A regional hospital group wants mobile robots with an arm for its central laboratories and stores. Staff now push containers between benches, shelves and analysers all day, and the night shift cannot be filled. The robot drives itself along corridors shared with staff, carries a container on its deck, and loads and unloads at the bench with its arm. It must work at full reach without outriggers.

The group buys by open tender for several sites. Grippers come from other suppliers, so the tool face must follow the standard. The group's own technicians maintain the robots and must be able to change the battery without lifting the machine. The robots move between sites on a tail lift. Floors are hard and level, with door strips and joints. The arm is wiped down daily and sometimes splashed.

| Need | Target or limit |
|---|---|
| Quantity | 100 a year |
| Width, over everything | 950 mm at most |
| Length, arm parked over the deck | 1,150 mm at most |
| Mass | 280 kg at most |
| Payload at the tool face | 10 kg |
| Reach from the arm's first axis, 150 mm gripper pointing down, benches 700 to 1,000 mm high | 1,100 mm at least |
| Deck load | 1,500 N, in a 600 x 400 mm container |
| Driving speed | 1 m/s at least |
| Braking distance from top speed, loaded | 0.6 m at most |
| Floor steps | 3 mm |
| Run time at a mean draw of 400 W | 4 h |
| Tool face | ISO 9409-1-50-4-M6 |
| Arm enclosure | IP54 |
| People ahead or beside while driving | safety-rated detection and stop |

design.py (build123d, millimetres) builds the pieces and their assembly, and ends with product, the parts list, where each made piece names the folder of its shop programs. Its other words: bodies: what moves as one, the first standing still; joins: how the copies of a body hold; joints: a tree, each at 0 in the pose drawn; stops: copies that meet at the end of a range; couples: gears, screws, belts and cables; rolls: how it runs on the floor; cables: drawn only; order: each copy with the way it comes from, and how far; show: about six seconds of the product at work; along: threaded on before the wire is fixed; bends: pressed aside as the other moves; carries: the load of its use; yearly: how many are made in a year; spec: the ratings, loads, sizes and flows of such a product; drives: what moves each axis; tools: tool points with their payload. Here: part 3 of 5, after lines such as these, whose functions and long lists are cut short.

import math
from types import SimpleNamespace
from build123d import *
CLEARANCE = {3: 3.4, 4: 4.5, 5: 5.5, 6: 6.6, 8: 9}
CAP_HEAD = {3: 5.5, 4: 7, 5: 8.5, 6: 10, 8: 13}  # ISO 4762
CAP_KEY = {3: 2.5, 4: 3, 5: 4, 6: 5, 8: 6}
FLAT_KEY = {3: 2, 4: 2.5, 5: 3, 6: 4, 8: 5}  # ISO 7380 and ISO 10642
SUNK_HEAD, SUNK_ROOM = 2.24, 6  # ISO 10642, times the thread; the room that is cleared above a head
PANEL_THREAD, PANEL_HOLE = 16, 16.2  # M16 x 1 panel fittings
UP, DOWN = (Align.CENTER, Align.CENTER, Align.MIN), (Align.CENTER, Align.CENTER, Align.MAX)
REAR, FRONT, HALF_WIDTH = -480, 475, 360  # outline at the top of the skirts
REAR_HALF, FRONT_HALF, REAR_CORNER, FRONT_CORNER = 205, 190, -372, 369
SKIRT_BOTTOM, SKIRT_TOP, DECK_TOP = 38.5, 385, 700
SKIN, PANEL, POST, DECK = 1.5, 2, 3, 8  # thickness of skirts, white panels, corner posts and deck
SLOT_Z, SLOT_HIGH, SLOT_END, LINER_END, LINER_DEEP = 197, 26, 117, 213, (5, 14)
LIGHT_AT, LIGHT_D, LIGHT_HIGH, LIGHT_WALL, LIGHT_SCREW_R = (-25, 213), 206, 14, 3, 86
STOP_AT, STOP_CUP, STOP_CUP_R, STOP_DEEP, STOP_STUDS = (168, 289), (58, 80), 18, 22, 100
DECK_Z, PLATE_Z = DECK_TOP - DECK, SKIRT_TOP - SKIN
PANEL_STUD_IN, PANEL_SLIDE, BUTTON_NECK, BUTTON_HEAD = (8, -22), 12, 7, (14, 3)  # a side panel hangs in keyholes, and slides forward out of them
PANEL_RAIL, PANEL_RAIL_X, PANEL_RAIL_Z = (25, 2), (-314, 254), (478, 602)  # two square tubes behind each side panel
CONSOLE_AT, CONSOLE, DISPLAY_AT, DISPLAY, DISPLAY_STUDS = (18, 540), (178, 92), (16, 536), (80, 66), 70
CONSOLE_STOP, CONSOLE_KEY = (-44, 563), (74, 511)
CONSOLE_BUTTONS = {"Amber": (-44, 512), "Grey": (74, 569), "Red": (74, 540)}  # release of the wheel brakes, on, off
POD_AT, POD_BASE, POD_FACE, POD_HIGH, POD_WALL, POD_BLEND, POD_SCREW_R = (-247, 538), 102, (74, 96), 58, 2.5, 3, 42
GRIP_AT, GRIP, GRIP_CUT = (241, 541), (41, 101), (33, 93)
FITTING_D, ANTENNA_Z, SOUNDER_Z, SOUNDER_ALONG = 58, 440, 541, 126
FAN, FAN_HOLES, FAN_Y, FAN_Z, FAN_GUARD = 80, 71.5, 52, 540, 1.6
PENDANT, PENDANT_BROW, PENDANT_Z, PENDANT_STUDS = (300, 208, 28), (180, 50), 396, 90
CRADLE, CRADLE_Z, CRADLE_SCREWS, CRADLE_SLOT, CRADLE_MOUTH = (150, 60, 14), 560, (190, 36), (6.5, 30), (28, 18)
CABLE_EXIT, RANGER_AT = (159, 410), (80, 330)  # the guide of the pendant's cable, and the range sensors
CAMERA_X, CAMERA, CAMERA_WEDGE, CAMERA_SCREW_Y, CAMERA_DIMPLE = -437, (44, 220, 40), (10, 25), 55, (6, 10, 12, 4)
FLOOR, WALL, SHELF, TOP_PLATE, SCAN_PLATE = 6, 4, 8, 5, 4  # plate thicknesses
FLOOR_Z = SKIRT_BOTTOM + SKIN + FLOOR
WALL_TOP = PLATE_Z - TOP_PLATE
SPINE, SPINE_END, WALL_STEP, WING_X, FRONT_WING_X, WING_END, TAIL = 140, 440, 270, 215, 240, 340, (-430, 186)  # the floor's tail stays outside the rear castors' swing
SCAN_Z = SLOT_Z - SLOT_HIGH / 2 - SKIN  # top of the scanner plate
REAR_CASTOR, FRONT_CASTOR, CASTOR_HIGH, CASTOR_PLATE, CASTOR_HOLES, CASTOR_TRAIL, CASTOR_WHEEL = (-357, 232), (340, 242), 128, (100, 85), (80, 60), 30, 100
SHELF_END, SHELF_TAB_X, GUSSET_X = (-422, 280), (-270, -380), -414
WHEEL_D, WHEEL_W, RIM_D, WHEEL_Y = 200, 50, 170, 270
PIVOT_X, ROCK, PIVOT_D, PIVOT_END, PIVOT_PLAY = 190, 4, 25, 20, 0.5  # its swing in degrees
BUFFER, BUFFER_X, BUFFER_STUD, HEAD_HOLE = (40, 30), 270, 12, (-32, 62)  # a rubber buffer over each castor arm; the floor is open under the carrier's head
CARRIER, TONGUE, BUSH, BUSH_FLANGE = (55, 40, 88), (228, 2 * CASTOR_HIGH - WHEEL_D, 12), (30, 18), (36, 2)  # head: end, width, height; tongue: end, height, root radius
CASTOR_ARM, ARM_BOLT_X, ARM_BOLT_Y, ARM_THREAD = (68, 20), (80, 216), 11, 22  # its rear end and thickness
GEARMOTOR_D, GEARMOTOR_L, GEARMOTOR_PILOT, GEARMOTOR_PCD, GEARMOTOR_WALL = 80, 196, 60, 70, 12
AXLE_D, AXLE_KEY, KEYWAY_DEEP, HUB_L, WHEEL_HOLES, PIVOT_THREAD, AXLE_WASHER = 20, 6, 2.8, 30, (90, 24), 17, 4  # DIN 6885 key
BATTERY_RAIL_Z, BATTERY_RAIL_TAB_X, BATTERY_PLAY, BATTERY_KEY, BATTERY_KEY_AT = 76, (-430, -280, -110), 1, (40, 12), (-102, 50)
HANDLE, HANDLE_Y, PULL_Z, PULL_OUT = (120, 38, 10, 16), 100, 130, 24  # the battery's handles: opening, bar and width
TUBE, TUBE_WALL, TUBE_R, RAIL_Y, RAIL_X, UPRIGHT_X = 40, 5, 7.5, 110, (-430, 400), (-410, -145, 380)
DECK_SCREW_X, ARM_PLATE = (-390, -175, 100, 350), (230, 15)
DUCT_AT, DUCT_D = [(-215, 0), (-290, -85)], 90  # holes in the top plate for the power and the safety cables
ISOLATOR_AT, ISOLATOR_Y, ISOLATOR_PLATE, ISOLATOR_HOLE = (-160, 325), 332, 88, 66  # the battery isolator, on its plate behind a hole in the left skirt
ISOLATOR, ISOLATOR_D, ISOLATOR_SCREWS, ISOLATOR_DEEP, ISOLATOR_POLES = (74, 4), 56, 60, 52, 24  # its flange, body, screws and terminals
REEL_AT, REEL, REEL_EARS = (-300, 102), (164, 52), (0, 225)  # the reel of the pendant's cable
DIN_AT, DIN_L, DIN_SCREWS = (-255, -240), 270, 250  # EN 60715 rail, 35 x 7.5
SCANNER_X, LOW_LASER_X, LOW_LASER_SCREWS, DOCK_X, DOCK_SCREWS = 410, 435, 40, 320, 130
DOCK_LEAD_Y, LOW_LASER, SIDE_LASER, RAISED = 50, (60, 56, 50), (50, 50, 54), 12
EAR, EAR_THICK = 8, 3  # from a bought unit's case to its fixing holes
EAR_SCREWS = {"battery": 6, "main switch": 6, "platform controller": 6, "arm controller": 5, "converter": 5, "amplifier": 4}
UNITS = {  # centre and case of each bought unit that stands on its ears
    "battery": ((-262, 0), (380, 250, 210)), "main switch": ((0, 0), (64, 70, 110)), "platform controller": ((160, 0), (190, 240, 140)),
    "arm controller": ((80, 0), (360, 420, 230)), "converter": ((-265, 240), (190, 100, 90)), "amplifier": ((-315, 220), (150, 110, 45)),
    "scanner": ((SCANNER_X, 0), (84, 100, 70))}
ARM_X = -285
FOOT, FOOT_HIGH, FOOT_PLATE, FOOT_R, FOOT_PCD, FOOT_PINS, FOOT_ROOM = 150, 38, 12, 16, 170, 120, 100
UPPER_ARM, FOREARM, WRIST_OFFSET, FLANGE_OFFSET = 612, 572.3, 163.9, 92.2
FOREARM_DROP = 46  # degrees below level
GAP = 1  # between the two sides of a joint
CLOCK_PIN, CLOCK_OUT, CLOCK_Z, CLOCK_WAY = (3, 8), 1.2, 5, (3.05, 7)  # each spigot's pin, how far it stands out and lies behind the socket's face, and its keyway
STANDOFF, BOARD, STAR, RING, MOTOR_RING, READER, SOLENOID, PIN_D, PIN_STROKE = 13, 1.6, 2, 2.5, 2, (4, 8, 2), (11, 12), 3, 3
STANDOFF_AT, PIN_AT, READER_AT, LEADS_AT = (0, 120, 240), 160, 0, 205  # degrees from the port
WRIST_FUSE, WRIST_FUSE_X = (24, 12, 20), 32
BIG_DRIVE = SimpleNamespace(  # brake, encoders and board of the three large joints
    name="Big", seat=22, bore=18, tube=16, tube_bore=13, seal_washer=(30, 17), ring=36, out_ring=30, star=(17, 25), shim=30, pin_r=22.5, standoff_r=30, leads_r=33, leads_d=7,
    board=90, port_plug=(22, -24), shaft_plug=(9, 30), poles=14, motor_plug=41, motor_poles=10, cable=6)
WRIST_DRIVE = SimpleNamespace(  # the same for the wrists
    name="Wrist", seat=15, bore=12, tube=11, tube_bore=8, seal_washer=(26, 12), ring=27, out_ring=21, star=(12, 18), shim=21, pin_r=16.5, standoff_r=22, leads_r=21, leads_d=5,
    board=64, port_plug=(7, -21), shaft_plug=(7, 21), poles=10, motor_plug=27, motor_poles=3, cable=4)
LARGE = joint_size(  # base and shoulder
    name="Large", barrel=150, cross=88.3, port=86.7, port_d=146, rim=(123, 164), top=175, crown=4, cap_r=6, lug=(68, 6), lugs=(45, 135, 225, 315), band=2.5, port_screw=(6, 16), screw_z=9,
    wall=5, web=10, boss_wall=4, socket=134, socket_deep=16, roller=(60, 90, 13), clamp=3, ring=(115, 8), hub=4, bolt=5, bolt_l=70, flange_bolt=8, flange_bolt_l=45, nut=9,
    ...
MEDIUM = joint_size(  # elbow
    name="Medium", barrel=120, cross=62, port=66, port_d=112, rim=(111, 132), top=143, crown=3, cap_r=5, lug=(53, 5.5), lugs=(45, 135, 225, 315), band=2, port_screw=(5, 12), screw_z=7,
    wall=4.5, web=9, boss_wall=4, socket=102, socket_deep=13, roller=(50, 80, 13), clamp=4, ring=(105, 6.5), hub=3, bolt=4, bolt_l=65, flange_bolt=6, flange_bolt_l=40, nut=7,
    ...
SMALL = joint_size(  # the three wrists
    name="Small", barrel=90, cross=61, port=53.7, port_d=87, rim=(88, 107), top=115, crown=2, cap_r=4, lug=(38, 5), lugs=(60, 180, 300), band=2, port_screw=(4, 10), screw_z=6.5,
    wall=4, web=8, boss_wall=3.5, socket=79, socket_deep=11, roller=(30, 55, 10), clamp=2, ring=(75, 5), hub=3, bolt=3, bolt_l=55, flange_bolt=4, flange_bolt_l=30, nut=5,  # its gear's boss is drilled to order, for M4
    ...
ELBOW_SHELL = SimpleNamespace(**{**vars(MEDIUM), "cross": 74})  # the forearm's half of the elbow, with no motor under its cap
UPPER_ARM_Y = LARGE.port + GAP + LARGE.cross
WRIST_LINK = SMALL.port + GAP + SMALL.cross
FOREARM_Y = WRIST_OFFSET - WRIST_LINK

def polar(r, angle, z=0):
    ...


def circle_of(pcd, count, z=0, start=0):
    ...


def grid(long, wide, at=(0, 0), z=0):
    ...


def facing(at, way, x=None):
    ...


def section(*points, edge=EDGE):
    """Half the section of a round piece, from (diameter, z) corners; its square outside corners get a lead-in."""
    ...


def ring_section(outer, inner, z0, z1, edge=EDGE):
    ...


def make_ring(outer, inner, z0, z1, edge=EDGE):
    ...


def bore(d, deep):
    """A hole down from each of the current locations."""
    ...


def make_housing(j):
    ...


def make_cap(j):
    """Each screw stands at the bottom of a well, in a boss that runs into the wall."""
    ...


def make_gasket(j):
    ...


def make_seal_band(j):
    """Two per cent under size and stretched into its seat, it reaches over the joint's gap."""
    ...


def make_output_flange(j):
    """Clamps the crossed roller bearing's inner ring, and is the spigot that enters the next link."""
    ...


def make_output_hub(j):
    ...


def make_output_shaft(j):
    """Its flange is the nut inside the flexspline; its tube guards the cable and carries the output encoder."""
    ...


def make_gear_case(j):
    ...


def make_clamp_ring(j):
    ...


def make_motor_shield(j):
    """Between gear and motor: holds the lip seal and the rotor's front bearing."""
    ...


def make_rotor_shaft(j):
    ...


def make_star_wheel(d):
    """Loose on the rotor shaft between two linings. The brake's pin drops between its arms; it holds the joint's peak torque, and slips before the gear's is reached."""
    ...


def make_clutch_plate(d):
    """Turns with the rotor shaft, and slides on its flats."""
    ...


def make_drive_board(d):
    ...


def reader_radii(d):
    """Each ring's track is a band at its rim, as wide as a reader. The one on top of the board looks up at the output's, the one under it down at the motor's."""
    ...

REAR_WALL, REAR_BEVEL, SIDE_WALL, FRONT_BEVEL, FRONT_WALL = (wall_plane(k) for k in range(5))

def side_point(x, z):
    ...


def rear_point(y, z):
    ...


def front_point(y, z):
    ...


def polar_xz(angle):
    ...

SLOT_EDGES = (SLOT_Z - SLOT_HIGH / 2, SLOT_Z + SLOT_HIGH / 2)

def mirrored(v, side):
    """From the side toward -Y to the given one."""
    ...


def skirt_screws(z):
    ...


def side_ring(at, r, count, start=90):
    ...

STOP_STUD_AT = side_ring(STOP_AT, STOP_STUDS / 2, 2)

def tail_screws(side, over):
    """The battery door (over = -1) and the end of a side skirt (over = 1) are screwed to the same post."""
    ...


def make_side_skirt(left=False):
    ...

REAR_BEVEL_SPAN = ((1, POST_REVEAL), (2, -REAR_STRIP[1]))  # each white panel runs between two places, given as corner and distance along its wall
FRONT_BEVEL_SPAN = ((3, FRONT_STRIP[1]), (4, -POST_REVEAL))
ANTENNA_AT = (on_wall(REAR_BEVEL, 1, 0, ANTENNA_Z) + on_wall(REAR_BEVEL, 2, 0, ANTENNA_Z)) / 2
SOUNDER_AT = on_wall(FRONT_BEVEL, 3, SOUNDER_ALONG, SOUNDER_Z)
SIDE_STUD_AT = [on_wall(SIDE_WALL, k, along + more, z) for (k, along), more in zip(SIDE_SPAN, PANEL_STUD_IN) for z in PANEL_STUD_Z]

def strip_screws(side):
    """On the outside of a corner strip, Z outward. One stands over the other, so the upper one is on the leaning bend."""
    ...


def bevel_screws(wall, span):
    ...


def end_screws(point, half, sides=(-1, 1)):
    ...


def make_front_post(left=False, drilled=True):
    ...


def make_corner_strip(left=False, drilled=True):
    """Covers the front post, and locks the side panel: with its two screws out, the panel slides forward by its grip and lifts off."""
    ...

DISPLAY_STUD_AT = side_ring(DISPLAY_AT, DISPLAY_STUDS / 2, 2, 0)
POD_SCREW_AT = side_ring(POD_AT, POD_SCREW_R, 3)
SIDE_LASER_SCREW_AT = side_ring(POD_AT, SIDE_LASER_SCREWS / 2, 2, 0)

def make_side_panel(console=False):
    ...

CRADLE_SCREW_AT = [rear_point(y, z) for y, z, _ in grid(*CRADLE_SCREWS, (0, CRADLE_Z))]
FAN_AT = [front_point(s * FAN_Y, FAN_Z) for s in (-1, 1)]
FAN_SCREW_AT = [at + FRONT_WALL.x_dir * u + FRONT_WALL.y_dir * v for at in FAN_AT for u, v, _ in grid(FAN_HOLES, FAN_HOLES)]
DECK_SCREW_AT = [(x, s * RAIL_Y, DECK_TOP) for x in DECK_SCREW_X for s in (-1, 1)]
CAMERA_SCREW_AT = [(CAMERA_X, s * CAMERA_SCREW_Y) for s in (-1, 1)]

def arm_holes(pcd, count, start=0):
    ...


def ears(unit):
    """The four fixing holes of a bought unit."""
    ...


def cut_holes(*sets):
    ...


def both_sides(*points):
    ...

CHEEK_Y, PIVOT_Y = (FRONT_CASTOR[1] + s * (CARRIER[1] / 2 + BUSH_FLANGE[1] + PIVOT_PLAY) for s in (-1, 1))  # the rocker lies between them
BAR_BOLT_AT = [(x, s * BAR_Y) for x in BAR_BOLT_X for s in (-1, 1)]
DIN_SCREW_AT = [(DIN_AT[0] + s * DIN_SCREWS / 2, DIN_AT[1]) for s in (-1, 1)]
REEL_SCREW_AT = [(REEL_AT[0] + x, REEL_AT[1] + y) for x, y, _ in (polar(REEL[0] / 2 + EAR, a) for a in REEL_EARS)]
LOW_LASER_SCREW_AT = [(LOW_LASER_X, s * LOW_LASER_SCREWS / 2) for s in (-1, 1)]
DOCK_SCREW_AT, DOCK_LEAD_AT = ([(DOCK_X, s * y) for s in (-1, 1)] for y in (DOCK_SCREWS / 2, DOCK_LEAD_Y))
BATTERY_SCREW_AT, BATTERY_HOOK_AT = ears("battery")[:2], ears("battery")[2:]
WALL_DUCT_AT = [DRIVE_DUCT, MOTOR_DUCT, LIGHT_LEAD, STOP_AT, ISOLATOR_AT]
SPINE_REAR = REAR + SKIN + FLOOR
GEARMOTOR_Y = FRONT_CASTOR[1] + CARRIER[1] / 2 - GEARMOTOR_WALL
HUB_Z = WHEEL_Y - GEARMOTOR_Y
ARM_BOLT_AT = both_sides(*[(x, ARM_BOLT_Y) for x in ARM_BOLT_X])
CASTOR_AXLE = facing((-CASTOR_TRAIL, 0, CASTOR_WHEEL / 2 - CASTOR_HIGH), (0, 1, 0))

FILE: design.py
# ================================================================ bought electrical units
PLUGS = {  # the sockets on top of each unit, from its centre
    "battery": [(-150, 0), (-150, 20)], "main switch": [(-16, 0), (16, 0), (12, -24), (-12, -24), (0, 24)], "converter": [(45, -10), (67, -10), (-45, -10), (-67, -10), (-10, -10)],
    "platform controller": [(-60, 0), (-82, 20), (-82, -24), (40, 0), (40, 22), (10, -30), (70, 10), (75, -15), (10, 36), (50, -DOCK_LEAD_Y), (50, DOCK_LEAD_Y),
                            (-20, -60), (-20, 60), (-70, -105), (-70, 105), (-50, -35), (-50, 35)]}
PLUG_HIGH = 8


def make_unit(name, raised=0):
    """A cased unit on four ears."""
    long, wide, high = UNITS[name][1]
    with BuildPart() as unit:
        with BuildSketch(Plane.XY.offset(raised)):
            RectangleRounded(long, wide, 6)
        extrude(amount=high)
        chamfer(unit.faces().sort_by(Axis.Z)[-1].edges(), 2)
        with Locations(*grid(long, wide - 3 * EAR)):
            Box(4 * EAR - 2, 2 * EAR, EAR_THICK, align=UP)
            Box(2, 2 * EAR, raised + EAR_THICK, align=UP)
        with Locations(*grid(long + 2 * EAR, wide - 3 * EAR, z=EAR_THICK)):
            bore(CLEARANCE[EAR_SCREWS[name]], EAR_THICK)
        for x, y in PLUGS.get(name, []):
            with Locations((x, y, raised + high)):
                Cylinder(9, PLUG_HIGH, align=UP)
        if name == "amplifier":
            with GridLocations(12, 0, 11, 1):
                with Locations((0, 0, high)):
                    Box(7, wide + 2, 14, align=DOWN, mode=Mode.SUBTRACT)  # cooling fins
    return unit.part


def make_battery():
    """With a handle to pull it out by, two to lift it by, and the groove for its key."""
    (x, _), (long, _, high) = UNITS["battery"]
    span, gap, bar, wide = HANDLE
    pull = Plane((gap + bar - PULL_OUT - long / 2, 0, PULL_Z), x_dir=(0, 1, 0), z_dir=(0, 0, 1))
    with BuildPart() as battery:
        add(make_unit("battery"))
        with Locations(pull):
            Box(span + 2 * bar, gap, 2 * gap + wide, align=(Align.CENTER, Align.MIN, Align.CENTER), mode=Mode.SUBTRACT)
        with BuildSketch(pull, *[Plane((0, s * HANDLE_Y, high), x_dir=(1, 0, 0), z_dir=(0, -1, 0)) for s in (-1, 1)]) as bow:
            Rectangle(span + 2 * bar, gap + bar, align=(Align.CENTER, Align.MIN))
            Rectangle(span, gap, align=(Align.CENTER, Align.MIN), mode=Mode.SUBTRACT)
            fillet(bow.vertices().filter_by_position(Axis.Y, gap, gap + bar), bar)
        extrude(amount=wide / 2, both=True)
        with Locations((BATTERY_KEY_AT[0] - x - BATTERY_KEY[0] / 2 - 2, BATTERY_KEY_AT[1])):
            Box(long, FLOOR + 4, BATTERY_KEY[1] + 2, align=(Align.MIN, Align.CENTER, Align.MIN), mode=Mode.SUBTRACT)
    return battery.part


def make_isolator_body():
    """Z = 0 lies on its plate; behind it are two covered terminals."""
    (side, thick), collar = ISOLATOR, HALF_WIDTH - ISOLATOR_Y
    with BuildPart() as body:
        revolve(section((0, 12 - ISOLATOR_DEEP), (ISOLATOR_D, 12 - ISOLATOR_DEEP), (ISOLATOR_D, collar), (ISOLATOR_D - 8, collar), (ISOLATOR_D - 8, collar - 6), (0, collar - 6), edge=1), Axis.Z)
        with BuildSketch():
            RectangleRounded(side, side, 6)
            cut_holes((grid(ISOLATOR_SCREWS, ISOLATOR_SCREWS), CLEARANCE[4]))
        extrude(amount=thick)
        with Locations(*circle_of(ISOLATOR_POLES, 2)):
            Cylinder(10, ISOLATOR_DEEP, align=DOWN)
    return body.part


def make_isolator_knob():
    with BuildPart() as knob:
        with Locations((0, 0, HALF_WIDTH - ISOLATOR_Y - 6)):
            Cylinder(ISOLATOR_D / 2 - 4.2, 6, align=UP)
            Box(12, ISOLATOR_D - 12, 20, align=UP)
        with Locations(facing((6, 12, HALF_WIDTH - ISOLATOR_Y + 7), (1, 0, 0))):
            bore(7, 12)  # for a padlock
    return knob.part


def make_cable_reel():
    """Lies flat on two ears; the pendant's cable leaves by its snout, toward -X, and its fixed end by the hub."""
    across, high = REEL
    with BuildPart() as reel:
        revolve(section((0, 0), (across, 0), (across, high), (30, high), (30, high + PLUG_HIGH), (0, high + PLUG_HIGH), edge=2), Axis.Z)
        with Locations((0, CABLE_EXIT[0] - REEL_AT[1], CABLE_EXIT[1] - PLATE_Z)):
            Box(across / 2 - EAR, 20, 20, align=(Align.MAX, Align.CENTER, Align.CENTER))
        for angle in REEL_EARS:
            with Locations(Location(polar(across / 2 + EAR, angle, EAR_THICK), (0, 0, angle))):
                with Locations((EAR, 0)):
                    Box(3 * EAR, 2 * EAR, EAR_THICK, align=(Align.MAX, Align.CENTER, Align.MAX))
                bore(CLEARANCE[5], EAR_THICK)
    return reel.part


def make_scanner():
    long, wide, high = UNITS["scanner"][1]
    with BuildPart() as scanner:
        with BuildSketch():
            RectangleRounded(long, wide, 6)
        extrude(amount=-high)
        with BuildSketch():
            RectangleRounded(long + 4 * EAR, wide, 6)
            cut_holes((grid(long + 2 * EAR, wide - 3 * EAR), CLEARANCE[4]))
        extrude(amount=3)
        revolve(section((0, 3), (70, 3), (80, 30), (80, 40), (0, 40)), Axis.Z)
    return scanner.part


def make_laser(long, wide, high, screws):
    """A small scanning laser: a case, and on it the round window."""
    with BuildPart() as laser:
        with BuildSketch():
            RectangleRounded(long, wide, 12)
        extrude(amount=high - 20)
        revolve(section((0, high - 20), (44, high - 20), (38, high), (0, high)), Axis.Z)
        with Locations(*circle_of(screws, 2)):
            Cylinder(2, 8, align=UP, mode=Mode.SUBTRACT)
    return laser.part


def make_dock_contacts():
    with BuildPart() as block:
        with BuildSketch():
            RectangleRounded(60, DOCK_SCREWS + 20, 6)
            cut_holes((circle_of(DOCK_SCREWS, 2, 0, 90), CLEARANCE[5]))
        extrude(amount=8)
        with Locations((0, 28, 8), (0, -28, 8)):
            Box(44, 40, 5, align=UP)
    return block.part


def make_din_rail():
    with BuildPart() as rail:
        with BuildSketch(Plane.YZ):
            Polygon((-13.5, 0), (13.5, 0), (13.5, 6.5), (17.5, 6.5), (17.5, 7.5), (12.5, 7.5), (12.5, 1), (-12.5, 1), (-12.5, 7.5), (-17.5, 7.5), (-17.5, 6.5), (-13.5, 6.5), align=None)
        extrude(amount=DIN_L / 2, both=True)
        with Locations(*circle_of(DIN_SCREWS, 2, 1)):
            bore(CLEARANCE[5], 1)
    return rail.part


RAIL_UNITS = {"Router": (-345, (44, 100, 90)), "Safety controller": (-277, (90, 100, 110)), "Arm contactor": (-208, (45, 80, 90))}
SECOND_CONTACTOR = 46  # from the first


def make_rail_unit(name):
    long, wide, high = RAIL_UNITS[name][1]
    with BuildPart() as unit:
        with Locations((0, 0, 4.5)):
            Box(long, wide, high, align=UP)
        with Locations((0, 0, 7.5)):
            Box(long, 35, 1, align=DOWN, mode=Mode.SUBTRACT)  # its clip grips the rail's flanges
            Box(long, 34, 4, align=DOWN, mode=Mode.SUBTRACT)
        with Locations((0, 19.7, 4.5), (0, -19.7, 4.5)):
            Box(long, 2, 20, align=UP, mode=Mode.SUBTRACT)
        with Locations((0, 16.8, 7.5), (0, -16.8, 7.5)):
            Box(long, 1.4, 17, align=UP, mode=Mode.SUBTRACT)
        with Locations(*[(0, s * wide / 2, high + 4.5) for s in (-1, 1)]):
            Box(long, 24, 24, mode=Mode.SUBTRACT)  # terminal steps
    return unit.part


def make_fan():
    with BuildPart() as fan:
        with BuildSketch():
            RectangleRounded(FAN, FAN, 4)
            cut_holes(([(0, 0)], FAN - 4), (grid(FAN_HOLES, FAN_HOLES), CLEARANCE[4]))
        extrude(amount=25)
        with Locations((0, 0, 3)):
            Cylinder(17, 22, align=UP)
        with Locations((0, 0, 23.5)):
            Box(FAN - 2, 4, 3)
            Box(4, FAN - 2, 3)
        with Locations(*[Location(polar(26, a, 12), (0, 0, a)) * Rot(35, 0, 0) for a in range(0, 360, 72)]):
            Box(20, 20, 1.2)
    return fan.part


def make_fan_guard():
    with BuildPart() as guard:
        with BuildSketch():
            for r in range(38, 5, -8):
                Circle(r + 0.8)
                Circle(r - 0.8, mode=Mode.SUBTRACT)
            for turn in (45, -45):
                Rectangle(FAN_HOLES * math.sqrt(2), 1.6, rotation=turn)
            with Locations(*grid(FAN_HOLES, FAN_HOLES)):
                Circle(4)
                Circle(CLEARANCE[4] / 2, mode=Mode.SUBTRACT)
        extrude(amount=FAN_GUARD)
    return guard.part


def make_grommet(hole, thick):
    """Snaps into a hole in a plate whose face is Z = 0."""
    with BuildPart() as grommet:
        revolve(section((hole - 3, 1.5), (hole + 5, 1.5), (hole + 5, 0), (hole - 0.2, 0), (hole - 0.2, -thick - 0.05), (hole + 0.8, -thick - 0.05), (hole - 1.5, -thick - 3), (hole - 3, -thick - 3), edge=0), Axis.Z)
    return grommet.part


# Panel fittings: Z = 0 is the panel's outer face, and each has an M16 x 1 barrel with a nut behind it.
def barrel(deep=28):
    Cylinder(PANEL_THREAD / 2, 14, align=DOWN)
    Cylinder(7, deep, align=DOWN)


def make_panel_nut():
    with BuildPart() as nut:
        with BuildSketch():
            RegularPolygon(9.5, 6, major_radius=False)
            Circle(PANEL_THREAD / 2, mode=Mode.SUBTRACT)
        extrude(amount=3)
    return nut.part


def make_stop_body():
    with BuildPart() as body:
        barrel(34)
        revolve(ring_section(20, 0, 0, 5, 1), Axis.Z)
        with Locations((0, 0, 5)):
            bore(12.1, 5)
    return body.part


def make_stop_head(d=30):
    with BuildPart() as head:
        with Locations((0, 0, 9)):
            Cylinder(d / 2, 13, align=UP)
        fillet(head.edges().group_by(Axis.Z)[-1], 0.3 * d)
        with Locations((0, 0, 4)):
            Cylinder(6, 6, align=UP)
    return head.part


def make_button_bezel():
    with BuildPart() as bezel:
        barrel()
        with BuildSketch():
            RectangleRounded(19, 19, 2)
        extrude(amount=5)
        with Locations((0, 0, 5)):
            bore(14.1, 3)
    return bezel.part


def make_button_lens():
    return make_ring(14, 0, 2, 6, 0.8)


def make_key_switch():
    with BuildPart() as switch:
        barrel()
        revolve(ring_section(19, 0, 0, 4, 1), Axis.Z)
        with Locations((0, 0, 4)):
            Box(2, 8, 6, mode=Mode.SUBTRACT)
    return switch.part


def make_round_fitting():
    with BuildPart() as fitting:
        barrel(20)
        revolve(ring_section(FITTING_D, 0, 0, 3, 1), Axis.Z)
    return fitting.part


ANTENNA_THREAD = 6.35  # RP-SMA


def make_antenna_base():
    with BuildPart() as base:
        add(make_round_fitting())
        Cylinder(ANTENNA_THREAD / 2, 10, align=UP)
    return base.part


def make_antenna_rod():
    with BuildPart() as rod:
        with Locations((0, 0, 3)):
            Cylinder(6, 28, align=UP)
        with Locations(facing((0, -8, 28), (0, 1, 0))):
            Cylinder(7.5, 42, align=UP)
            Cone(6.8, 5.8, 156, align=UP)
        Cylinder(ANTENNA_THREAD / 2, 11, align=UP, mode=Mode.SUBTRACT)
    return rod.part


def make_cable_guide():
    """The pendant's cable slides through it, and bends over its flared mouth."""
    with BuildPart() as guide:
        revolve(section((11, -10), (PANEL_THREAD, -10), (PANEL_THREAD, 0), (28, 0), (28, 10), (24, 10), (16, 8), (11, 4), (9, 0), (9, -8), edge=0), Axis.Z)
    return guide.part


def make_ranger():
    with BuildPart() as ranger:
        barrel(36)
        revolve(ring_section(21, 0, 0, 2), Axis.Z)
    return ranger.part


def make_display():
    with BuildPart() as display:
        with BuildSketch():
            RectangleRounded(*DISPLAY, 1.5)
            with Locations((0, -DISPLAY[1] / 2)):
                RectangleRounded(52, 9, 1.5)
        extrude(amount=3)
        with BuildSketch():
            RectangleRounded(DISPLAY[0] - 25, DISPLAY[1] - 9, 2)
        extrude(amount=-22)
        with Locations(*circle_of(DISPLAY_STUDS, 2)):
            Cylinder(2, 10, align=DOWN)
    return display.part


def make_grip():
    """Recessed grip by which the side panel is slid forward and lifted off; two barbs snap behind the panel."""
    with BuildPart() as grip:
        with BuildSketch():
            RectangleRounded(*GRIP, 14)
        extrude(amount=2)
        fillet(grip.edges().group_by(Axis.Z)[-1], 1.5)
        with BuildSketch():
            RectangleRounded(GRIP_CUT[0] - 0.2, GRIP_CUT[1] - 0.2, 10)
        extrude(amount=-18)
        with BuildSketch(Plane.XZ):
            Polygon((-GRIP_CUT[0] / 2 - 0.5, -PANEL - 0.05), (-GRIP_CUT[0] / 2 + 0.2, -6), (GRIP_CUT[0] / 2 - 0.2, -6), (GRIP_CUT[0] / 2 + 0.5, -PANEL - 0.05), align=None)
        extrude(amount=8, both=True)
        with BuildSketch(Plane.XY.offset(2)):
            RectangleRounded(GRIP_CUT[0] - 3.2, GRIP_CUT[1] - 3.2, 8.5)
        extrude(amount=-18.5, mode=Mode.SUBTRACT)
    return grip.part


def pendant_outline(less):
    wide, high, _ = PENDANT
    with BuildSketch() as outline:
        Polygon((less - wide / 2, less), (wide / 2 - less, less), (wide / 2 - less, high - less / 2), (PENDANT_BROW[0] / 2 - less / 2, high + PENDANT_BROW[1] - less),
                (less / 2 - PENDANT_BROW[0] / 2, high + PENDANT_BROW[1] - less), (less - wide / 2, high - less / 2), align=None)
        fillet(outline.vertices(), 20 - less)
    return outline.sketch


PENDANT_BACK, PENDANT_STOP, PENDANT_SCREEN = 9, (0, 222), ((0, 104), (258, 164))


def make_pendant_shell():
    with BuildPart() as shell:
        extrude(pendant_outline(0), PENDANT[2])
        fillet(shell.edges().group_by(Axis.Z)[-1] + shell.edges().group_by(Axis.Z)[0], 7)
        with Locations((*PENDANT_SCREEN[0], PENDANT[2])):
            Box(PENDANT_SCREEN[1][0] + 3, PENDANT_SCREEN[1][1] + 3, 3, align=DOWN, mode=Mode.SUBTRACT)
        with Locations((55, PENDANT_STOP[1], PENDANT[2])):
            Cylinder(8, 1, align=UP)  # power button
        shoulder = Vector((PENDANT[0] - PENDANT_BROW[0]) / 2, -PENDANT_BROW[1])
        with BuildSketch(Plane(Vector(PENDANT[0] / 2, PENDANT[1], PENDANT[2] / 2) - shoulder / 3, x_dir=shoulder, z_dir=(-shoulder.Y, shoulder.X, 0))):
            SlotOverall(24, 11)
        extrude(amount=-1.5, mode=Mode.SUBTRACT)  # flap of the USB port
    return shell.part


def make_pendant_back():
    with BuildPart() as back:
        extrude(pendant_outline(10), -PENDANT_BACK)
        with Locations(*[(s * PENDANT_STUDS / 2, CRADLE_Z + CRADLE[1] / 2 - CRADLE_SLOT[1] - CRADLE_SLOT[0] / 2 + 3 - PENDANT_Z, -PENDANT_BACK) for s in (-1, 1)]):
            Cylinder(3, 2, align=DOWN)
            with Locations((0, 0, -SKIN - 0.2)):
                Cone(8, 3, 5, align=DOWN)  # the head draws it to the cradle
    return back.part

def make_pendant_screen():
    with BuildPart() as screen:
        with Locations((*PENDANT_SCREEN[0], PENDANT[2] - 3)):
            Box(*PENDANT_SCREEN[1], 1.5, align=UP)
    return screen.part


def make_pendant_stop():
    with BuildPart() as button:
        revolve(section((0, 0), (20, 0), (20, 3), (28, 3), (28, 11), (22, 15), (0, 15)), Axis.Z)
    return button.part


CAMERA_PLUG = facing((-8, -CAMERA[1] / 2, 29), (0, -1, 0))


def make_camera():
    wide, long, high = CAMERA
    with BuildPart() as camera:
        with BuildSketch(Plane.XZ):
            Polygon((-wide / 2, CAMERA_WEDGE[0]), (wide / 2, CAMERA_WEDGE[1]), (wide / 2, high), (-wide / 2, high), align=None)
        extrude(amount=long / 2, both=True)
        fillet(camera.edges().group_by(Axis.Z)[-1], 2.5)
        with Locations(*[(0, y, 28) for _, y in CAMERA_SCREW_AT]):
            bore(5, 20)
        with Locations(*[facing((-wide / 2, y, 25), (-1, 0, 0)) for y in (-80, 0, 80)]):
            bore(16, 2)  # lenses
        with Locations((0, long / 2 - 14, high)):
            Cylinder(7, 4, align=UP)  # cap of the status lamp
    return camera.part


def make_camera_plug():
    return make_ring(16, 0, 0, 7, 1)


# ================================================================ fasteners
def screw(d, long, head, key, top, deep):
    with BuildPart() as fastener:
        revolve(section((0, -long), (0.8 * d, -long), (d, 0.1 * d - long), *head, (0, top), edge=0), Axis.Z)
        with BuildSketch(Plane.XY.offset(top)):
            RegularPolygon(key / 2, 6, major_radius=False)
        extrude(amount=-deep, mode=Mode.SUBTRACT)
    return fastener.part


def make_cap_screw(d, long):  # ISO 4762
    return screw(d, long, [(d, 0), (CAP_HEAD[d], 0), (CAP_HEAD[d], 0.9 * d), (0.9 * CAP_HEAD[d], d)], CAP_KEY[d], d, 0.55 * d)


def make_button_screw(d, long):  # ISO 7380
    return screw(d, long, [(d, 0), (1.9 * d, 0), (1.9 * d, 0.1 * d), (1.5 * d, 0.37 * d), (0.85 * d, 0.55 * d)], FLAT_KEY[d], 0.55 * d, 0.35 * d)


def make_sunk_screw(d, long):  # ISO 10642
    return screw(d, long, [(d, -0.62 * d), (SUNK_HEAD * d, 0)], FLAT_KEY[d], 0, 0.44 * d)


def make_tapping_screw():  # 2.9 x 9.5, pan head
    with BuildPart() as fastener:
        revolve(section((0, -9.5), (0.6, -9.5), (2.9, -7.2), (2.9, 0), (5.5, 0), (5.5, 1.3), (3.6, 2.4), (0, 2.4), edge=0), Axis.Z)
        with Locations((0, 0, 2.4)):
            Box(3, 0.7, 2.6, mode=Mode.SUBTRACT)
            Box(0.7, 3, 2.6, mode=Mode.SUBTRACT)
    return fastener.part


def make_nut():  # ISO 4032 M4
    with BuildPart() as nut:
        with BuildSketch():
            RegularPolygon(3.5, 6, major_radius=False)
            Circle(2, mode=Mode.SUBTRACT)
        extrude(amount=3.2)
    return nut.part


def make_pin(d, long):
    return make_ring(d, 0, 0, long, 0.1 * d)


def make_stud():  # self-clinching, M4 x 10
    with BuildPart() as stud:
        revolve(section((0, 0), (4, 0), (4, 9.5), (3.1, 10), (0, 10), edge=0), Axis.Z)
    return stud.part


# ================================================================ pieces that come in several sizes, or as left and right
def make_right_front_post():
    return make_front_post()


def make_left_front_post():
    return make_front_post(left=True)


def make_right_corner_strip():
    return make_corner_strip()


def make_left_corner_strip():
    return make_corner_strip(left=True)


def make_right_skirt():
    return make_side_skirt()


def make_left_skirt():
    return make_side_skirt(left=True)


def make_console_side_panel():
    return make_side_panel(console=True)


def make_plain_side_panel():
    return make_side_panel()


def make_large_housing():
    return make_housing(LARGE)


def make_large_cap():
    return make_cap(LARGE)


def make_large_gasket():
    return make_gasket(LARGE)


def make_large_seal_band():
    return make_seal_band(LARGE)


def make_large_output_flange():
    return make_output_flange(LARGE)


def make_large_output_hub():
    return make_output_hub(LARGE)


def make_large_output_shaft():
    return make_output_shaft(LARGE)


def make_large_gear_case():
    return make_gear_case(LARGE)


def make_large_clamp_ring():
    return make_clamp_ring(LARGE)


def make_large_motor_shield():
    return make_motor_shield(LARGE)


def make_large_rotor_shaft():
    return make_rotor_shaft(LARGE)


def make_medium_housing():
    return make_housing(MEDIUM)


def make_medium_cap():
    return make_cap(MEDIUM)


def make_medium_gasket():
    return make_gasket(MEDIUM)


def make_medium_seal_band():
    return make_seal_band(MEDIUM)


def make_medium_output_flange():
    return make_output_flange(MEDIUM)


def make_medium_output_hub():
    return make_output_hub(MEDIUM)


def make_medium_output_shaft():
    return make_output_shaft(MEDIUM)


def make_medium_gear_case():
    return make_gear_case(MEDIUM)


def make_medium_clamp_ring():
    return make_clamp_ring(MEDIUM)


def make_medium_motor_shield():
    return make_motor_shield(MEDIUM)


def make_medium_rotor_shaft():
    return make_rotor_shaft(MEDIUM)


def make_small_housing():
    return make_housing(SMALL)


def make_small_cap():
    return make_cap(SMALL)


def make_small_gasket():
    return make_gasket(SMALL)


def make_small_seal_band():
    return make_seal_band(SMALL)


def make_small_output_flange():
    return make_output_flange(SMALL)


def make_small_output_hub():
    return make_output_hub(SMALL)


def make_small_output_shaft():
    return make_output_shaft(SMALL)


def make_small_gear_case():
    return make_gear_case(SMALL)


def make_small_clamp_ring():
    return make_clamp_ring(SMALL)


def make_small_motor_shield():
    return make_motor_shield(SMALL)


def make_small_rotor_shaft():
    return make_rotor_shaft(SMALL)


def make_big_star_wheel():
    return make_star_wheel(BIG_DRIVE)


def make_big_clutch_plate():
    return make_clutch_plate(BIG_DRIVE)


def make_big_drive_board():
    return make_drive_board(BIG_DRIVE)


def make_wrist_star_wheel():
    return make_star_wheel(WRIST_DRIVE)


def make_wrist_clutch_plate():
    return make_clutch_plate(WRIST_DRIVE)


def make_wrist_drive_board():
    return make_drive_board(WRIST_DRIVE)


# ================================================================ layout: where each copy stands, on which body, and in which order it is fitted
PLACES, BODIES, FASTENERS = {}, {"frame": []}, {}
JOINS, JOINTS, COUPLES, DRIVES, STOPS, BENDS, ROLLERS = [], [], [], [], [], [], []
X, Y, Z, HOME = Vector(1, 0, 0), Vector(0, 1, 0), Vector(0, 0, 1), Location()
SIDES = {-1: "right", 1: "left"}
SCREW_KINDS = {"Cap": ("ISO4762", make_cap_screw), "Button": ("ISO7380", make_button_screw), "Countersunk": ("ISO10642", make_sunk_screw)}


def xyz(v):
    return [round(c, 4) for c in Vector(v)]


def axis_of(at):
    return Plane(at).z_dir


def put(name, *places, body="frame"):
    """Books copies of a piece and gives their names."""
    booked = PLACES.setdefault(name, [])
    copies = [f"{name}-{len(booked) + k + 1}" for k in range(len(places))]
    booked += places
    BODIES.setdefault(body, []).extend(copies)
    return copies


def join(how, copies, others):
    JOINS.extend([a, b, how] for a in copies for b in others)


def hinge(name, on, moves, at, axis, **more):
    JOINTS.append({"name": name, "type": "hinge", "on": on, "moves": moves, "at": xyz(at), "axis": xyz(axis), **more})


class Steps(list):
    """The order of assembly of the product, or of a group that is built aside."""

    def fit(self, copies, way=None, travel=60, **more):
        self.append({"put": copies, **({} if way is None else {"from": xyz(way), "travel": travel}), **more})
        return copies

    def group(self, name, steps, way=None, travel=60, **more):
        self.append({"group": name, "steps": steps})
        self.fit(["@" + name], way, travel, **more)

    def each(self, name, places, body="frame", travel=30, path=None):
        """Small parts that go in along their own axes, or by a path; those that point the same way go in together."""
        ways = {}
        for copy, at in zip(put(name, *places, body=body), places):
            ways.setdefault(tuple(xyz(axis_of(at))), []).append(copy)
        return [copy for way, copies in ways.items() for copy in (self.fit(copies, path=path) if path else self.fit(copies, way, travel))]

    def screws(self, kind, d, long, places, body="frame", travel=0, finish="stainless steel", path=None):
        name = f"{kind} screw M{d}x{long}"
        FASTENERS[name] = {"bought": f"{SCREW_KINDS[kind][0]} M{d}x{long}", "finish": finish}
        return self.each(name, places, body, travel or long + 4, path)

    def dowels(self, d, long, places, into, body="frame", travel=0):
        """Each place is the end of a pin that goes in first."""
        name = f"Dowel {d}x{long}"
        FASTENERS[name] = {"bought": f"ISO2338 {d}x{long}"}
        join("press", self.each(name, places, body, travel or long + 4), into)


def under(at):
    return facing(tuple(at), -Z)


def level(points, z, way=Z):
    return [facing((p[0], p[1], z), way) for p in map(tuple, points)]


def mount(wall, point, side=-1, out=0.0):
    """On a wall, Z outward and Y up."""
    return facing(mirrored(point + wall.z_dir * out, side), mirrored(wall.z_dir, side), mirrored(wall.x_dir, side) * -side)


def behind(at, deep):
    """On the back of a sheet, Z inward."""
    return at * Pos(0, 0, -deep) * Rot(0, 180, 0)


def panel_place(wall, side):
    """A flat panel is turned over for the left side."""
    return wall.location if side < 0 else facing(mirrored(wall.origin - wall.z_dir * PANEL, side), -mirrored(wall.z_dir, side), mirrored(wall.x_dir, side))


ORDER = Steps()


# ---------------------------------------------------------------- platform
def crosswise(x, side, thick=WALL):
    """A plate that is drawn as it is seen from the end."""
    return facing((x - side * thick / 2, 0, 0), X * side, Y * side)


def lengthwise(y, thick, x=0, z=0):
    return facing((x, y + thick / 2, z), -Y, X)


def lying(z, side, thick):
    """A level plate that is drawn for the left side, and turned over for the right."""
    return facing((0, 0, z - side * thick / 2), Z * side, X)


def lay_chassis():
    floor = ORDER.fit(put("Floor", Pos(0, 0, FLOOR_Z - FLOOR)))
    hooks = put("Battery hook", *[lengthwise(y, FLOOR, x, FLOOR_Z) for x, y in BATTERY_HOOK_AT]) + put("Battery key", lengthwise(BATTERY_KEY_AT[1], FLOOR, BATTERY_KEY_AT[0], FLOOR_Z))
    join("weld", ORDER.fit(hooks, Z), floor)
    walls, fronts = [], []
    for side, name in SIDES.items():
        steps, out = Steps(), Y * side
        wing = steps.fit(put("Wing wall", crosswise(-WING_X - WALL / 2, side)))
        shelf = steps.fit(put("Castor shelf", lying(CASTOR_HIGH + SHELF / 2, side, SHELF)), -X)
        wall = steps.fit(put("Long wall", lengthwise(side * (SPINE - WALL / 2), WALL)), -out)
        front = steps.fit(put("Front wing wall", crosswise(FRONT_WING_X + WALL / 2, side)), out)
        gusset = steps.fit(put("Shelf gusset", crosswise(GUSSET_X, side)), out, 250)
        bar = steps.fit(put("Top bar", lying(WALL_TOP - SHELF / 2, side, SHELF)), Z)
        rail = steps.fit(put("Battery rail", lying(BATTERY_RAIL_Z, side, FLOOR)), -out)
        if side > 0:
            join("weld", steps.fit(put("Isolator plate", lengthwise(ISOLATOR_Y - WALL / 2, WALL)), X), wing)
        ORDER.group(f"{name} wall", steps, Z)
        post = ORDER.fit(put("Door post", crosswise(SPINE_REAR - FLOOR / 2, side, FLOOR)), -X)
        cheek = ORDER.fit(put("Pivot cheek", lengthwise(side * (CHEEK_Y - SHELF / 2), SHELF)), Z, 350)
        for copies, others in ((wing + shelf + front + gusset + bar + rail + post, wall), (wall + wing + front + post + cheek, floor), (wing + gusset, shelf), (gusset, bar), (cheek, front)):
            join("weld", copies, others)
        walls, fronts = walls + wall, fronts + front
    join("weld", ORDER.fit(put("Scanner plate", Pos(0, 0, SCAN_Z - SCAN_PLATE)), X, 320), walls + fronts)
    for side, wall in zip(SIDES, walls):
        join("snap", ORDER.each("Wall grommet", [facing((x, side * (SPINE - WALL), z), Y * -side) for x, z in WALL_DUCT_AT]), [wall])


def lay_castors():
    for k, ((x, y), body) in enumerate(zip(both_sides(REAR_CASTOR, FRONT_CASTOR), ("frame", "frame", "right carrier", "left carrier")), 1):
        at, fork, wheel = Pos(x, y, CASTOR_HIGH), f"castor {k} fork", f"castor {k} wheel"
        copies = ORDER.fit(put("Castor plate", at, body=body) + put("Castor fork", at, body=fork) + put("Castor wheel", at * CASTOR_AXLE, body=wheel), -Z, 140)
        ORDER.screws("Cap", 8, 12, level(grid(*CASTOR_HOLES, (x, y)), CASTOR_HIGH - 3, -Z), body, 130)
        hinge(f"castor {k} swivel", body, fork, at.position, Z)
        hinge(wheel, fork, wheel, (at * CASTOR_AXLE).position, Y)
        ROLLERS.append([wheel, copies[2]])


def lay_end_screw(steps, at, body="frame"):
    steps.each("Axle washer", [at], body)
    steps.screws("Cap", 8, 16, [at * Pos(0, 0, AXLE_WASHER)], body)


def lay_wheel_drive(side):
    name = SIDES[side]
    at, out, steps, rocker, turning = facing((0, side * GEARMOTOR_Y, WHEEL_D / 2), Y * side, X * -side), Y * side, Steps(), f"{name} carrier", f"{name} wheel"

    def on_pivot(y, way=1):
        return facing((PIVOT_X, side * y, WHEEL_D / 2), out * way)

    carrier = steps.fit(put("Wheel carrier", facing(at.position, out, X), body=rocker))
    join("press", steps.each("Flanged bush", [on_pivot(FRONT_CASTOR[1] + way * CARRIER[1] / 2, way) for way in (-1, 1)], rocker), carrier)
    motor = steps.fit(put("Gearmotor", at, body=rocker) + put("Gearmotor shaft", at, body=turning), -out, 90)
    steps.screws("Cap", 6, 20, [at * Pos(p) for p in circle_of(GEARMOTOR_PCD, 4, GEARMOTOR_WALL, 45)], rocker)
    wheel, hub = Steps(), at * Pos(0, 0, HUB_Z)
    centre, tyre = wheel.fit(put("Wheel", hub, body=turning)), wheel.fit(put("Tyre", hub, body=turning), out)
    join("glue", tyre, centre)
    steps.group(f"{name} wheel with tyre", wheel, out)
    lay_end_screw(steps, hub * Pos(0, 0, HUB_L), turning)
    ORDER.each("Pivot pin", [on_pivot(SPINE)], travel=230)
    lay_end_screw(ORDER, on_pivot(SPINE - WALL, -1))
    ORDER.group(f"{name} wheel drive", steps, out, 320)
    lay_end_screw(ORDER, on_pivot(PIVOT_Y))
    seat, steps = Pos(0, side * FRONT_CASTOR[1], CASTOR_HIGH), Steps()
    arm = steps.fit(put("Castor arm", seat, body=rocker))
    BENDS.append(steps.each("Rocker buffer", [seat * Pos(BUFFER_X, 0, CASTOR_ARM[1])], rocker) + ["Scanner plate-1"])
    ORDER.group(f"{name} castor arm", steps, X, 430)
    ORDER.screws("Cap", 8, 40, [seat * Pos(x, y, CASTOR_ARM[1]) for x, y in ARM_BOLT_AT], rocker)
    hinge(f"{name} suspension", "frame", rocker, on_pivot(FRONT_CASTOR[1]).position, Y, range=[-ROCK, ROCK], holds_by="load")  # the floor sets its place
    STOPS.extend({"joint": f"{name} suspension", "at": end, "between": arm + [f"Front wing wall-{1 + (side > 0)}"]} for end in (-ROCK, ROCK))
    hinge(turning, rocker, turning, hub.position, Y)
    DRIVES.append({"joint": turning, "by": motor, "rated": 30, "peak": 60, "speed": 690, "brake": True})
    ROLLERS.append([turning, tyre[0]])


def lay_unit(name, z, long, screwed=(), **way):
    ORDER.fit(put(name.capitalize(), Pos(*UNITS[name][0], z)), **way)
    ORDER.screws("Cap", EAR_SCREWS[name], long, level(screwed or ears(name), z + EAR_THICK))


def lay_platform_electrics():
    for name in ("main switch", "platform controller"):
        lay_unit(name, FLOOR_Z, 10, way=Z, travel=340)
    for side in SIDES:
        (x, z), (long, wide, _) = UNITS["amplifier"]
        at = facing((x, side * SPINE, z), Y * side, X * -side)
        ORDER.fit(put("Wheel amplifier", at), Y * side, 230)
        ORDER.screws("Cap", EAR_SCREWS["amplifier"], 8, [at * Pos(p) for p in grid(long + 2 * EAR, wide - 3 * EAR, z=EAR_THICK)])
    at = facing((ISOLATOR_AT[0], ISOLATOR_Y, ISOLATOR_AT[1]), Y, -X)
    ORDER.fit(put("Isolator body", at) + put("Isolator knob", at), Y, 80)
    ORDER.screws("Button", 4, 8, [at * Pos(p) for p in grid(ISOLATOR_SCREWS, ISOLATOR_SCREWS, z=ISOLATOR[1])])
    ORDER.fit(put("Low laser", Location((LOW_LASER_X, 0, FLOOR_Z), (0, 0, 90))), X, 100)
    ORDER.screws("Button", 4, 12, level(LOW_LASER_SCREW_AT, FLOOR_Z - FLOOR, -Z))
    ORDER.fit(put("Safety scanner", Pos(SCANNER_X, 0, SCAN_Z)), Z, 100)
    ORDER.screws("Button", 4, 8, level(ears("scanner"), SCAN_Z + 3))
    ORDER.fit(put("Dock contacts", facing((DOCK_X, 0, FLOOR_Z - FLOOR), -Z, X)), -Z, 20)
    ORDER.screws("Button", 5, 14, level(DOCK_SCREW_AT, FLOOR_Z - FLOOR - 8, -Z))


def lay_cabinet_frame():
    steps = Steps()
    plate = steps.fit(put("Top plate", Pos(0, 0, WALL_TOP)))
    posts = put("Rear post", HOME, facing((0, 0, PLATE_Z + DECK_Z), -Z, X)) + put("Right front post", HOME) + put("Left front post", HOME)
    join("weld", steps.fit(posts, Z), plate)
    rails = []
    for side in SIDES:
        uprights = steps.fit(put("Upright", *[facing((x, side * RAIL_Y, PLATE_Z), Y * -side, Z) for x in UPRIGHT_X]), Z)
        rails += steps.fit(put("Deck rail", Pos(RAIL_X[0], side * RAIL_Y, DECK_Z - TUBE / 2)), Z)
        join("weld", uprights, plate + rails[-1:])
    join("weld", steps.fit(put("Arm plate", Pos(ARM_X, 0, DECK_Z - ARM_PLATE[1])), Z), rails)
    join("snap", steps.each("Duct grommet", level(DUCT_AT, PLATE_Z)), plate)
    ORDER.group("cabinet frame", steps, Z, 100)
    ORDER.screws("Cap", 8, 16, level(BAR_BOLT_AT, PLATE_Z))


def lay_fitting(steps, name, at, thick, *more):
    """A fitting in a panel hole, with its nut behind the panel."""
    steps.fit([copy for piece in (name, *more) for copy in put(piece, at)], axis_of(at), 50)
    steps.each("Panel nut", [behind(at, thick)], travel=40)


def lay_studs(steps, name, sheet, places, thick):
    join("press", steps.each(name, [behind(at, thick) * Pos(0, 0, -thick) for at in places]), sheet)


def lay_skirts():
    ORDER.fit(put("Lower nose skirt", HOME), X, 200)
    ORDER.screws("Button", 4, 6, level(skirt_screws(SLOT_EDGES[0]), SLOT_EDGES[0]))
    ORDER.fit(put("Upper nose skirt", HOME), X, 200)
    for side, name in SIDES.items():
        steps, studs = Steps(), [mount(SIDE_WALL, p, side) for p in STOP_STUD_AT]
        light, stop = (mount(SIDE_WALL, side_point(*at), side) for at in (LIGHT_AT, STOP_AT))
        skirt = steps.fit(put(f"{name.capitalize()} skirt", HOME))
        lay_studs(steps, "Skirt stud", skirt, studs, SKIN)
        steps.fit(put("Stop cup", stop), Y * -side)
        steps.each("Nut M4", [behind(at, SKIN + 3) for at in studs])
        lay_fitting(steps, "Stop button body", stop * Pos(0, 0, -STOP_DEEP), 3, "Side stop head")
        liner = steps.fit(put("Slot liner", facing((SLOT_END, side * (HALF_WIDTH - SKIN), SLOT_Z), Y * side, X)), Y * -side)
        join("glue", liner + steps.each("Light ring", [light]), skirt)
        steps.each("Side light", [light])
        steps.each("Tapping screw", [behind(mount(SIDE_WALL, p, side), SKIN) for p in side_ring(LIGHT_AT, LIGHT_SCREW_R, 3)])
        ORDER.group(f"{name} skirt", steps, path=[[-2, 0, 0], [0, side * 260, 0]])
        ORDER.screws("Button", 4, 8, [mount(REAR_WALL, p) for p in tail_screws(side, 1)])
    ORDER.screws("Button", 4, 8, level(skirt_screws(SKIRT_TOP), SKIRT_TOP) + level(skirt_screws(SKIRT_BOTTOM), SKIRT_BOTTOM, -Z))


def lay_battery():
    """It goes in, and is changed, through the door in the rear."""
    lay_unit("battery", FLOOR_Z, 10, BATTERY_SCREW_AT, way=-X, travel=450)
    steps = Steps()
    steps.fit(put("Battery door", HOME))
    for side in SIDES:
        lay_fitting(steps, "Range sensor", mount(REAR_WALL, rear_point(side * RANGER_AT[0], RANGER_AT[1])), SKIN)
    ORDER.group("battery door", steps, -X)
    ORDER.screws("Button", 4, 8, [mount(REAR_WALL, p) for side in SIDES for p in tail_screws(side, -1)])


# ---------------------------------------------------------------- cabinet
def lay_cabinet_electrics():
    ORDER.fit(put("Cable reel", Pos(*REEL_AT, PLATE_Z)), path=[[0, 0, 15], [0, 140, 0], [0, 0, 320]])
    ORDER.screws("Cap", 5, 8, level(REEL_SCREW_AT, PLATE_Z + EAR_THICK), path=[[0, 0, 80], [0, 140, 0], [0, 0, 260]])
    lay_unit("arm controller", PLATE_Z, 8, path=[[0, 0, 14], [0, -620, 0]])
    lay_unit("converter", PLATE_Z, 8, way=Z, travel=320)
    steps = Steps()
    rail = steps.fit(put("Mounting rail", Pos(*DIN_AT, PLATE_Z)))
    for name, x in [(name, x) for name, (x, _) in RAIL_UNITS.items()] + [("Arm contactor", RAIL_UNITS["Arm contactor"][0] + SECOND_CONTACTOR)]:
        join("snap", steps.fit(put(name, Pos(x, DIN_AT[1], PLATE_Z)), Z), rail)
    ORDER.group("safety rail", steps, Z, 320)
    ORDER.screws("Button", 5, 6, level(DIN_SCREW_AT, PLATE_Z + 1))


def lay_console(steps):
    steps.fit(put("Console plate", SIDE_WALL.location), -Y)
    lay_fitting(steps, "Stop button body", mount(SIDE_WALL, side_point(*CONSOLE_STOP), out=PANEL), 2 * PANEL, "Console stop head")
    lay_fitting(steps, "Key switch", mount(SIDE_WALL, side_point(*CONSOLE_KEY), out=PANEL), 2 * PANEL)
    for colour, at in CONSOLE_BUTTONS.items():
        lay_fitting(steps, "Button bezel", mount(SIDE_WALL, side_point(*at), out=PANEL), 2 * PANEL, f"{colour} button")
    steps.each("Display", [mount(SIDE_WALL, side_point(*DISPLAY_AT), out=PANEL)])
    steps.each("Nut M4", [behind(mount(SIDE_WALL, p), PANEL) for p in DISPLAY_STUD_AT])


def lay_side_panel(side):
    steps, pod, studs = Steps(), mount(SIDE_WALL, side_point(*POD_AT), side), [mount(SIDE_WALL, p, side) for p in SIDE_STUD_AT]
    panel = steps.fit(put("Console side panel" if side < 0 else "Plain side panel", panel_place(SIDE_WALL, side)))
    lay_studs(steps, "Panel stud", panel, studs, PANEL)
    rails = put("Panel rail", *[Pos(PANEL_RAIL_X[0], side * (HALF_WIDTH - PANEL - PANEL_RAIL[0] / 2), z) for z in PANEL_RAIL_Z])
    join("glue", steps.fit(rails, Y * -side), panel)
    steps.each("Panel button", [behind(at, PANEL) for at in studs])
    steps.each("Side laser", [pod])
    steps.screws("Button", 4, 8, [behind(mount(SIDE_WALL, p, side), PANEL) for p in SIDE_LASER_SCREW_AT])
    steps.each("Laser pod", [pod], travel=70)
    steps.each("Tapping screw", [behind(mount(SIDE_WALL, p, side), PANEL) for p in POD_SCREW_AT])
    join("snap", steps.each("Panel grip", [mount(SIDE_WALL, side_point(*GRIP_AT), side)]), panel)
    if side < 0:
        lay_console(steps)
    ORDER.group(f"{SIDES[side]} side panel", steps, path=[[PANEL_SLIDE, 0, 0], [0, side * 60, 0]])
    ORDER.fit(put(f"{SIDES[side].capitalize()} corner strip", HOME), Y * side)
    ORDER.screws("Button", 5, 6, strip_screws(side))


def lay_corner_panels(side):
    for end, wall, span, spot, fitting in (("Rear", REAR_BEVEL, REAR_BEVEL_SPAN, ANTENNA_AT, "Antenna base"), ("Front", FRONT_BEVEL, FRONT_BEVEL_SPAN, SOUNDER_AT, "Sounder")):
        steps = Steps()
        steps.fit(put(f"{end} corner panel", panel_place(wall, side)))
        lay_fitting(steps, fitting, mount(wall, spot, side), PANEL)
        ORDER.group(f"{SIDES[side]} {end.lower()} corner panel", steps, mirrored(wall.z_dir, side))
        ORDER.screws("Button", 3, 6, [mount(wall, p, side) for p in bevel_screws(wall, span)])
    ORDER.each("Antenna rod", [mount(REAR_BEVEL, ANTENNA_AT, side)])


PENDANT_AT = mount(REAR_WALL, rear_point(0, PENDANT_Z), out=CRADLE[2] + PENDANT_BACK)


def lay_end_panels():
    steps = Steps()
    steps.fit(put("Front panel", FRONT_WALL.location))
    steps.each("Fan", [behind(mount(FRONT_WALL, at), PANEL) for at in FAN_AT])
    steps.each("Fan guard", [behind(mount(FRONT_WALL, at), PANEL + 25) for at in FAN_AT])
    steps.screws("Button", 4, 35, [mount(FRONT_WALL, p) for p in FAN_SCREW_AT])
    steps.each("Nut M4", [behind(mount(FRONT_WALL, p), PANEL + 25 + FAN_GUARD) for p in FAN_SCREW_AT])
    ORDER.group("front panel", steps, FRONT_WALL.z_dir)
    ORDER.screws("Button", 3, 6, [mount(FRONT_WALL, p) for p in end_screws(front_point, FRONT_HALF)])
    steps = Steps()
    steps.fit(put("Rear panel", REAR_WALL.location))
    cradle = steps.each("Pendant cradle", [mount(REAR_WALL, rear_point(0, CRADLE_Z))])
    steps.screws("Button", 4, 10, [mount(REAR_WALL, p, out=SKIN) for p in CRADLE_SCREW_AT])
    steps.each("Nut M4", [behind(mount(REAR_WALL, p), PANEL) for p in CRADLE_SCREW_AT])
    lay_fitting(steps, "Cable guide", mount(REAR_WALL, rear_point(*CABLE_EXIT)), PANEL)
    ORDER.group("rear panel", steps, -X)
    ORDER.screws("Button", 3, 6, [mount(REAR_WALL, p) for p in end_screws(rear_point, REAR_HALF)])
    pendant = put("Pendant back", PENDANT_AT) + put("Pendant shell", PENDANT_AT) + put("Pendant screen", PENDANT_AT) + put("Pendant stop", PENDANT_AT * Pos(*PENDANT_STOP, PENDANT[2]))
    join("rests", ORDER.fit(pendant, path=[[0, 0, CRADLE_SLOT[1] + 10], [-60, 0, 0]])[:1], cradle)


def lay_deck():
    steps, at = Steps(), Pos(CAMERA_X, 0, DECK_TOP)
    deck = steps.fit(put("Deck", Pos(0, 0, DECK_Z)))
    join("press", steps.each("Dowel pin", level(arm_holes(FOOT_PINS, 2), DECK_Z)), deck)
    steps.each("Camera bracket", [at])
    steps.fit(put("Camera", at) + put("Camera plug", at * CAMERA_PLUG), Z)
    steps.screws("Cap", 5, 35, level(CAMERA_SCREW_AT, DECK_Z, -Z))
    ORDER.group("deck", steps, Z)
    ORDER.screws("Countersunk", 5, 16, level(DECK_SCREW_AT, DECK_TOP - 0.1))


# ---------------------------------------------------------------- arm
AHEAD = Vector(polar_xz(-FOREARM_DROP))  # along the forearm
ACROSS = Vector(polar_xz(90 - FOREARM_DROP))  # from the tool toward the last cap
FOOT_AT = Pos(ARM_X, 0, DECK_TOP)
SHOULDER = Vector(ARM_X, UPPER_ARM_Y, DECK_TOP + FOOT_HIGH + GAP + LARGE.cross)
ELBOW = Vector(ARM_X, FOREARM_Y, SHOULDER.Z + UPPER_ARM)
WRIST = ELBOW + AHEAD * FOREARM
HAND = WRIST + Y * WRIST_LINK + AHEAD * WRIST_LINK


def arm_axis(name, j, crossing, cap, port, housing, output, clock):
    """Where a joint's port crosses its axis, the ways to its cap and port, the links that own its housing and its output, and how the output is clocked."""
    origin = crossing - cap * j.cross
    return SimpleNamespace(name=name, j=j, cap=cap, port=port, housing=housing, output=output, at=facing(origin, cap, port), out=facing(origin, cap, clock))


AXES = [arm_axis("base", LARGE, Vector(ARM_X, 0, SHOULDER.Z), Z, Y, "shoulder", "frame", X),
        arm_axis("shoulder", LARGE, SHOULDER, Y, Z, "upper arm", "shoulder", Z),
        arm_axis("elbow", MEDIUM, SHOULDER + Z * UPPER_ARM, Y, -Z, "upper arm", "forearm", AHEAD),
        arm_axis("wrist 1", SMALL, WRIST, -Y, -AHEAD, "forearm", "wrist", -AHEAD),
        arm_axis("wrist 2", SMALL, WRIST + Y * WRIST_LINK, -AHEAD, -Y, "wrist", "hand", ACROSS),
        arm_axis("wrist 3", SMALL, HAND, ACROSS, -AHEAD, "hand", "tool", -AHEAD)]
ELBOW_AT = facing(ELBOW + Y * ELBOW_SHELL.cross, -Y, AHEAD)
FUSE_AT = AXES[2].out * Pos(WRIST_FUSE_X, 0, MEDIUM.flange_z[0])
TOOL_AT = facing(HAND - ACROSS * FLANGE_OFFSET, ACROSS, -AHEAD)
FOLD = 15
ELBOW_RANGE = [90 - FOREARM_DROP + FOLD - 360, 90 - FOREARM_DROP - FOLD]


def lay_drive_board(a):
    d, steps, top = a.j.drive, Steps(), a.at * Pos(0, 0, a.j.board_z + BOARD)
    board = steps.fit(put(f"{d.name} drive board", a.at * Pos(0, 0, a.j.board_z), body=a.housing))
    upper, lower = (top * Pos(polar(r, READER_AT)) for r in reader_radii(d))
    readers = steps.each("Encoder reader", [upper, behind(lower, BOARD)], a.housing)
    at, brake = top * Pos(polar(d.pin_r, PIN_AT)), f"{a.name} brake"
    coil, pin = steps.fit(put("Brake solenoid", at, body=a.housing) + put("Brake pin", at, body=brake), a.cap)
    join("solder", readers + [coil], board)
    JOINTS.append({"name": brake, "type": "slide", "on": a.housing, "moves": brake, "at": xyz(at.position), "axis": xyz(-a.cap), "range": [0, PIN_STROKE], "holds_by": [pin, coil]})
    STOPS.extend({"joint": brake, "at": end, "between": [pin, coil]} for end in (0, PIN_STROKE))
    return steps


def lay_clock_pin(steps, mouth, spigot, body):
    steps.dowels(*CLOCK_PIN, [mouth * Pos(0, 0, CLOCK_OUT - CLOCK_PIN[1])], spigot, body)
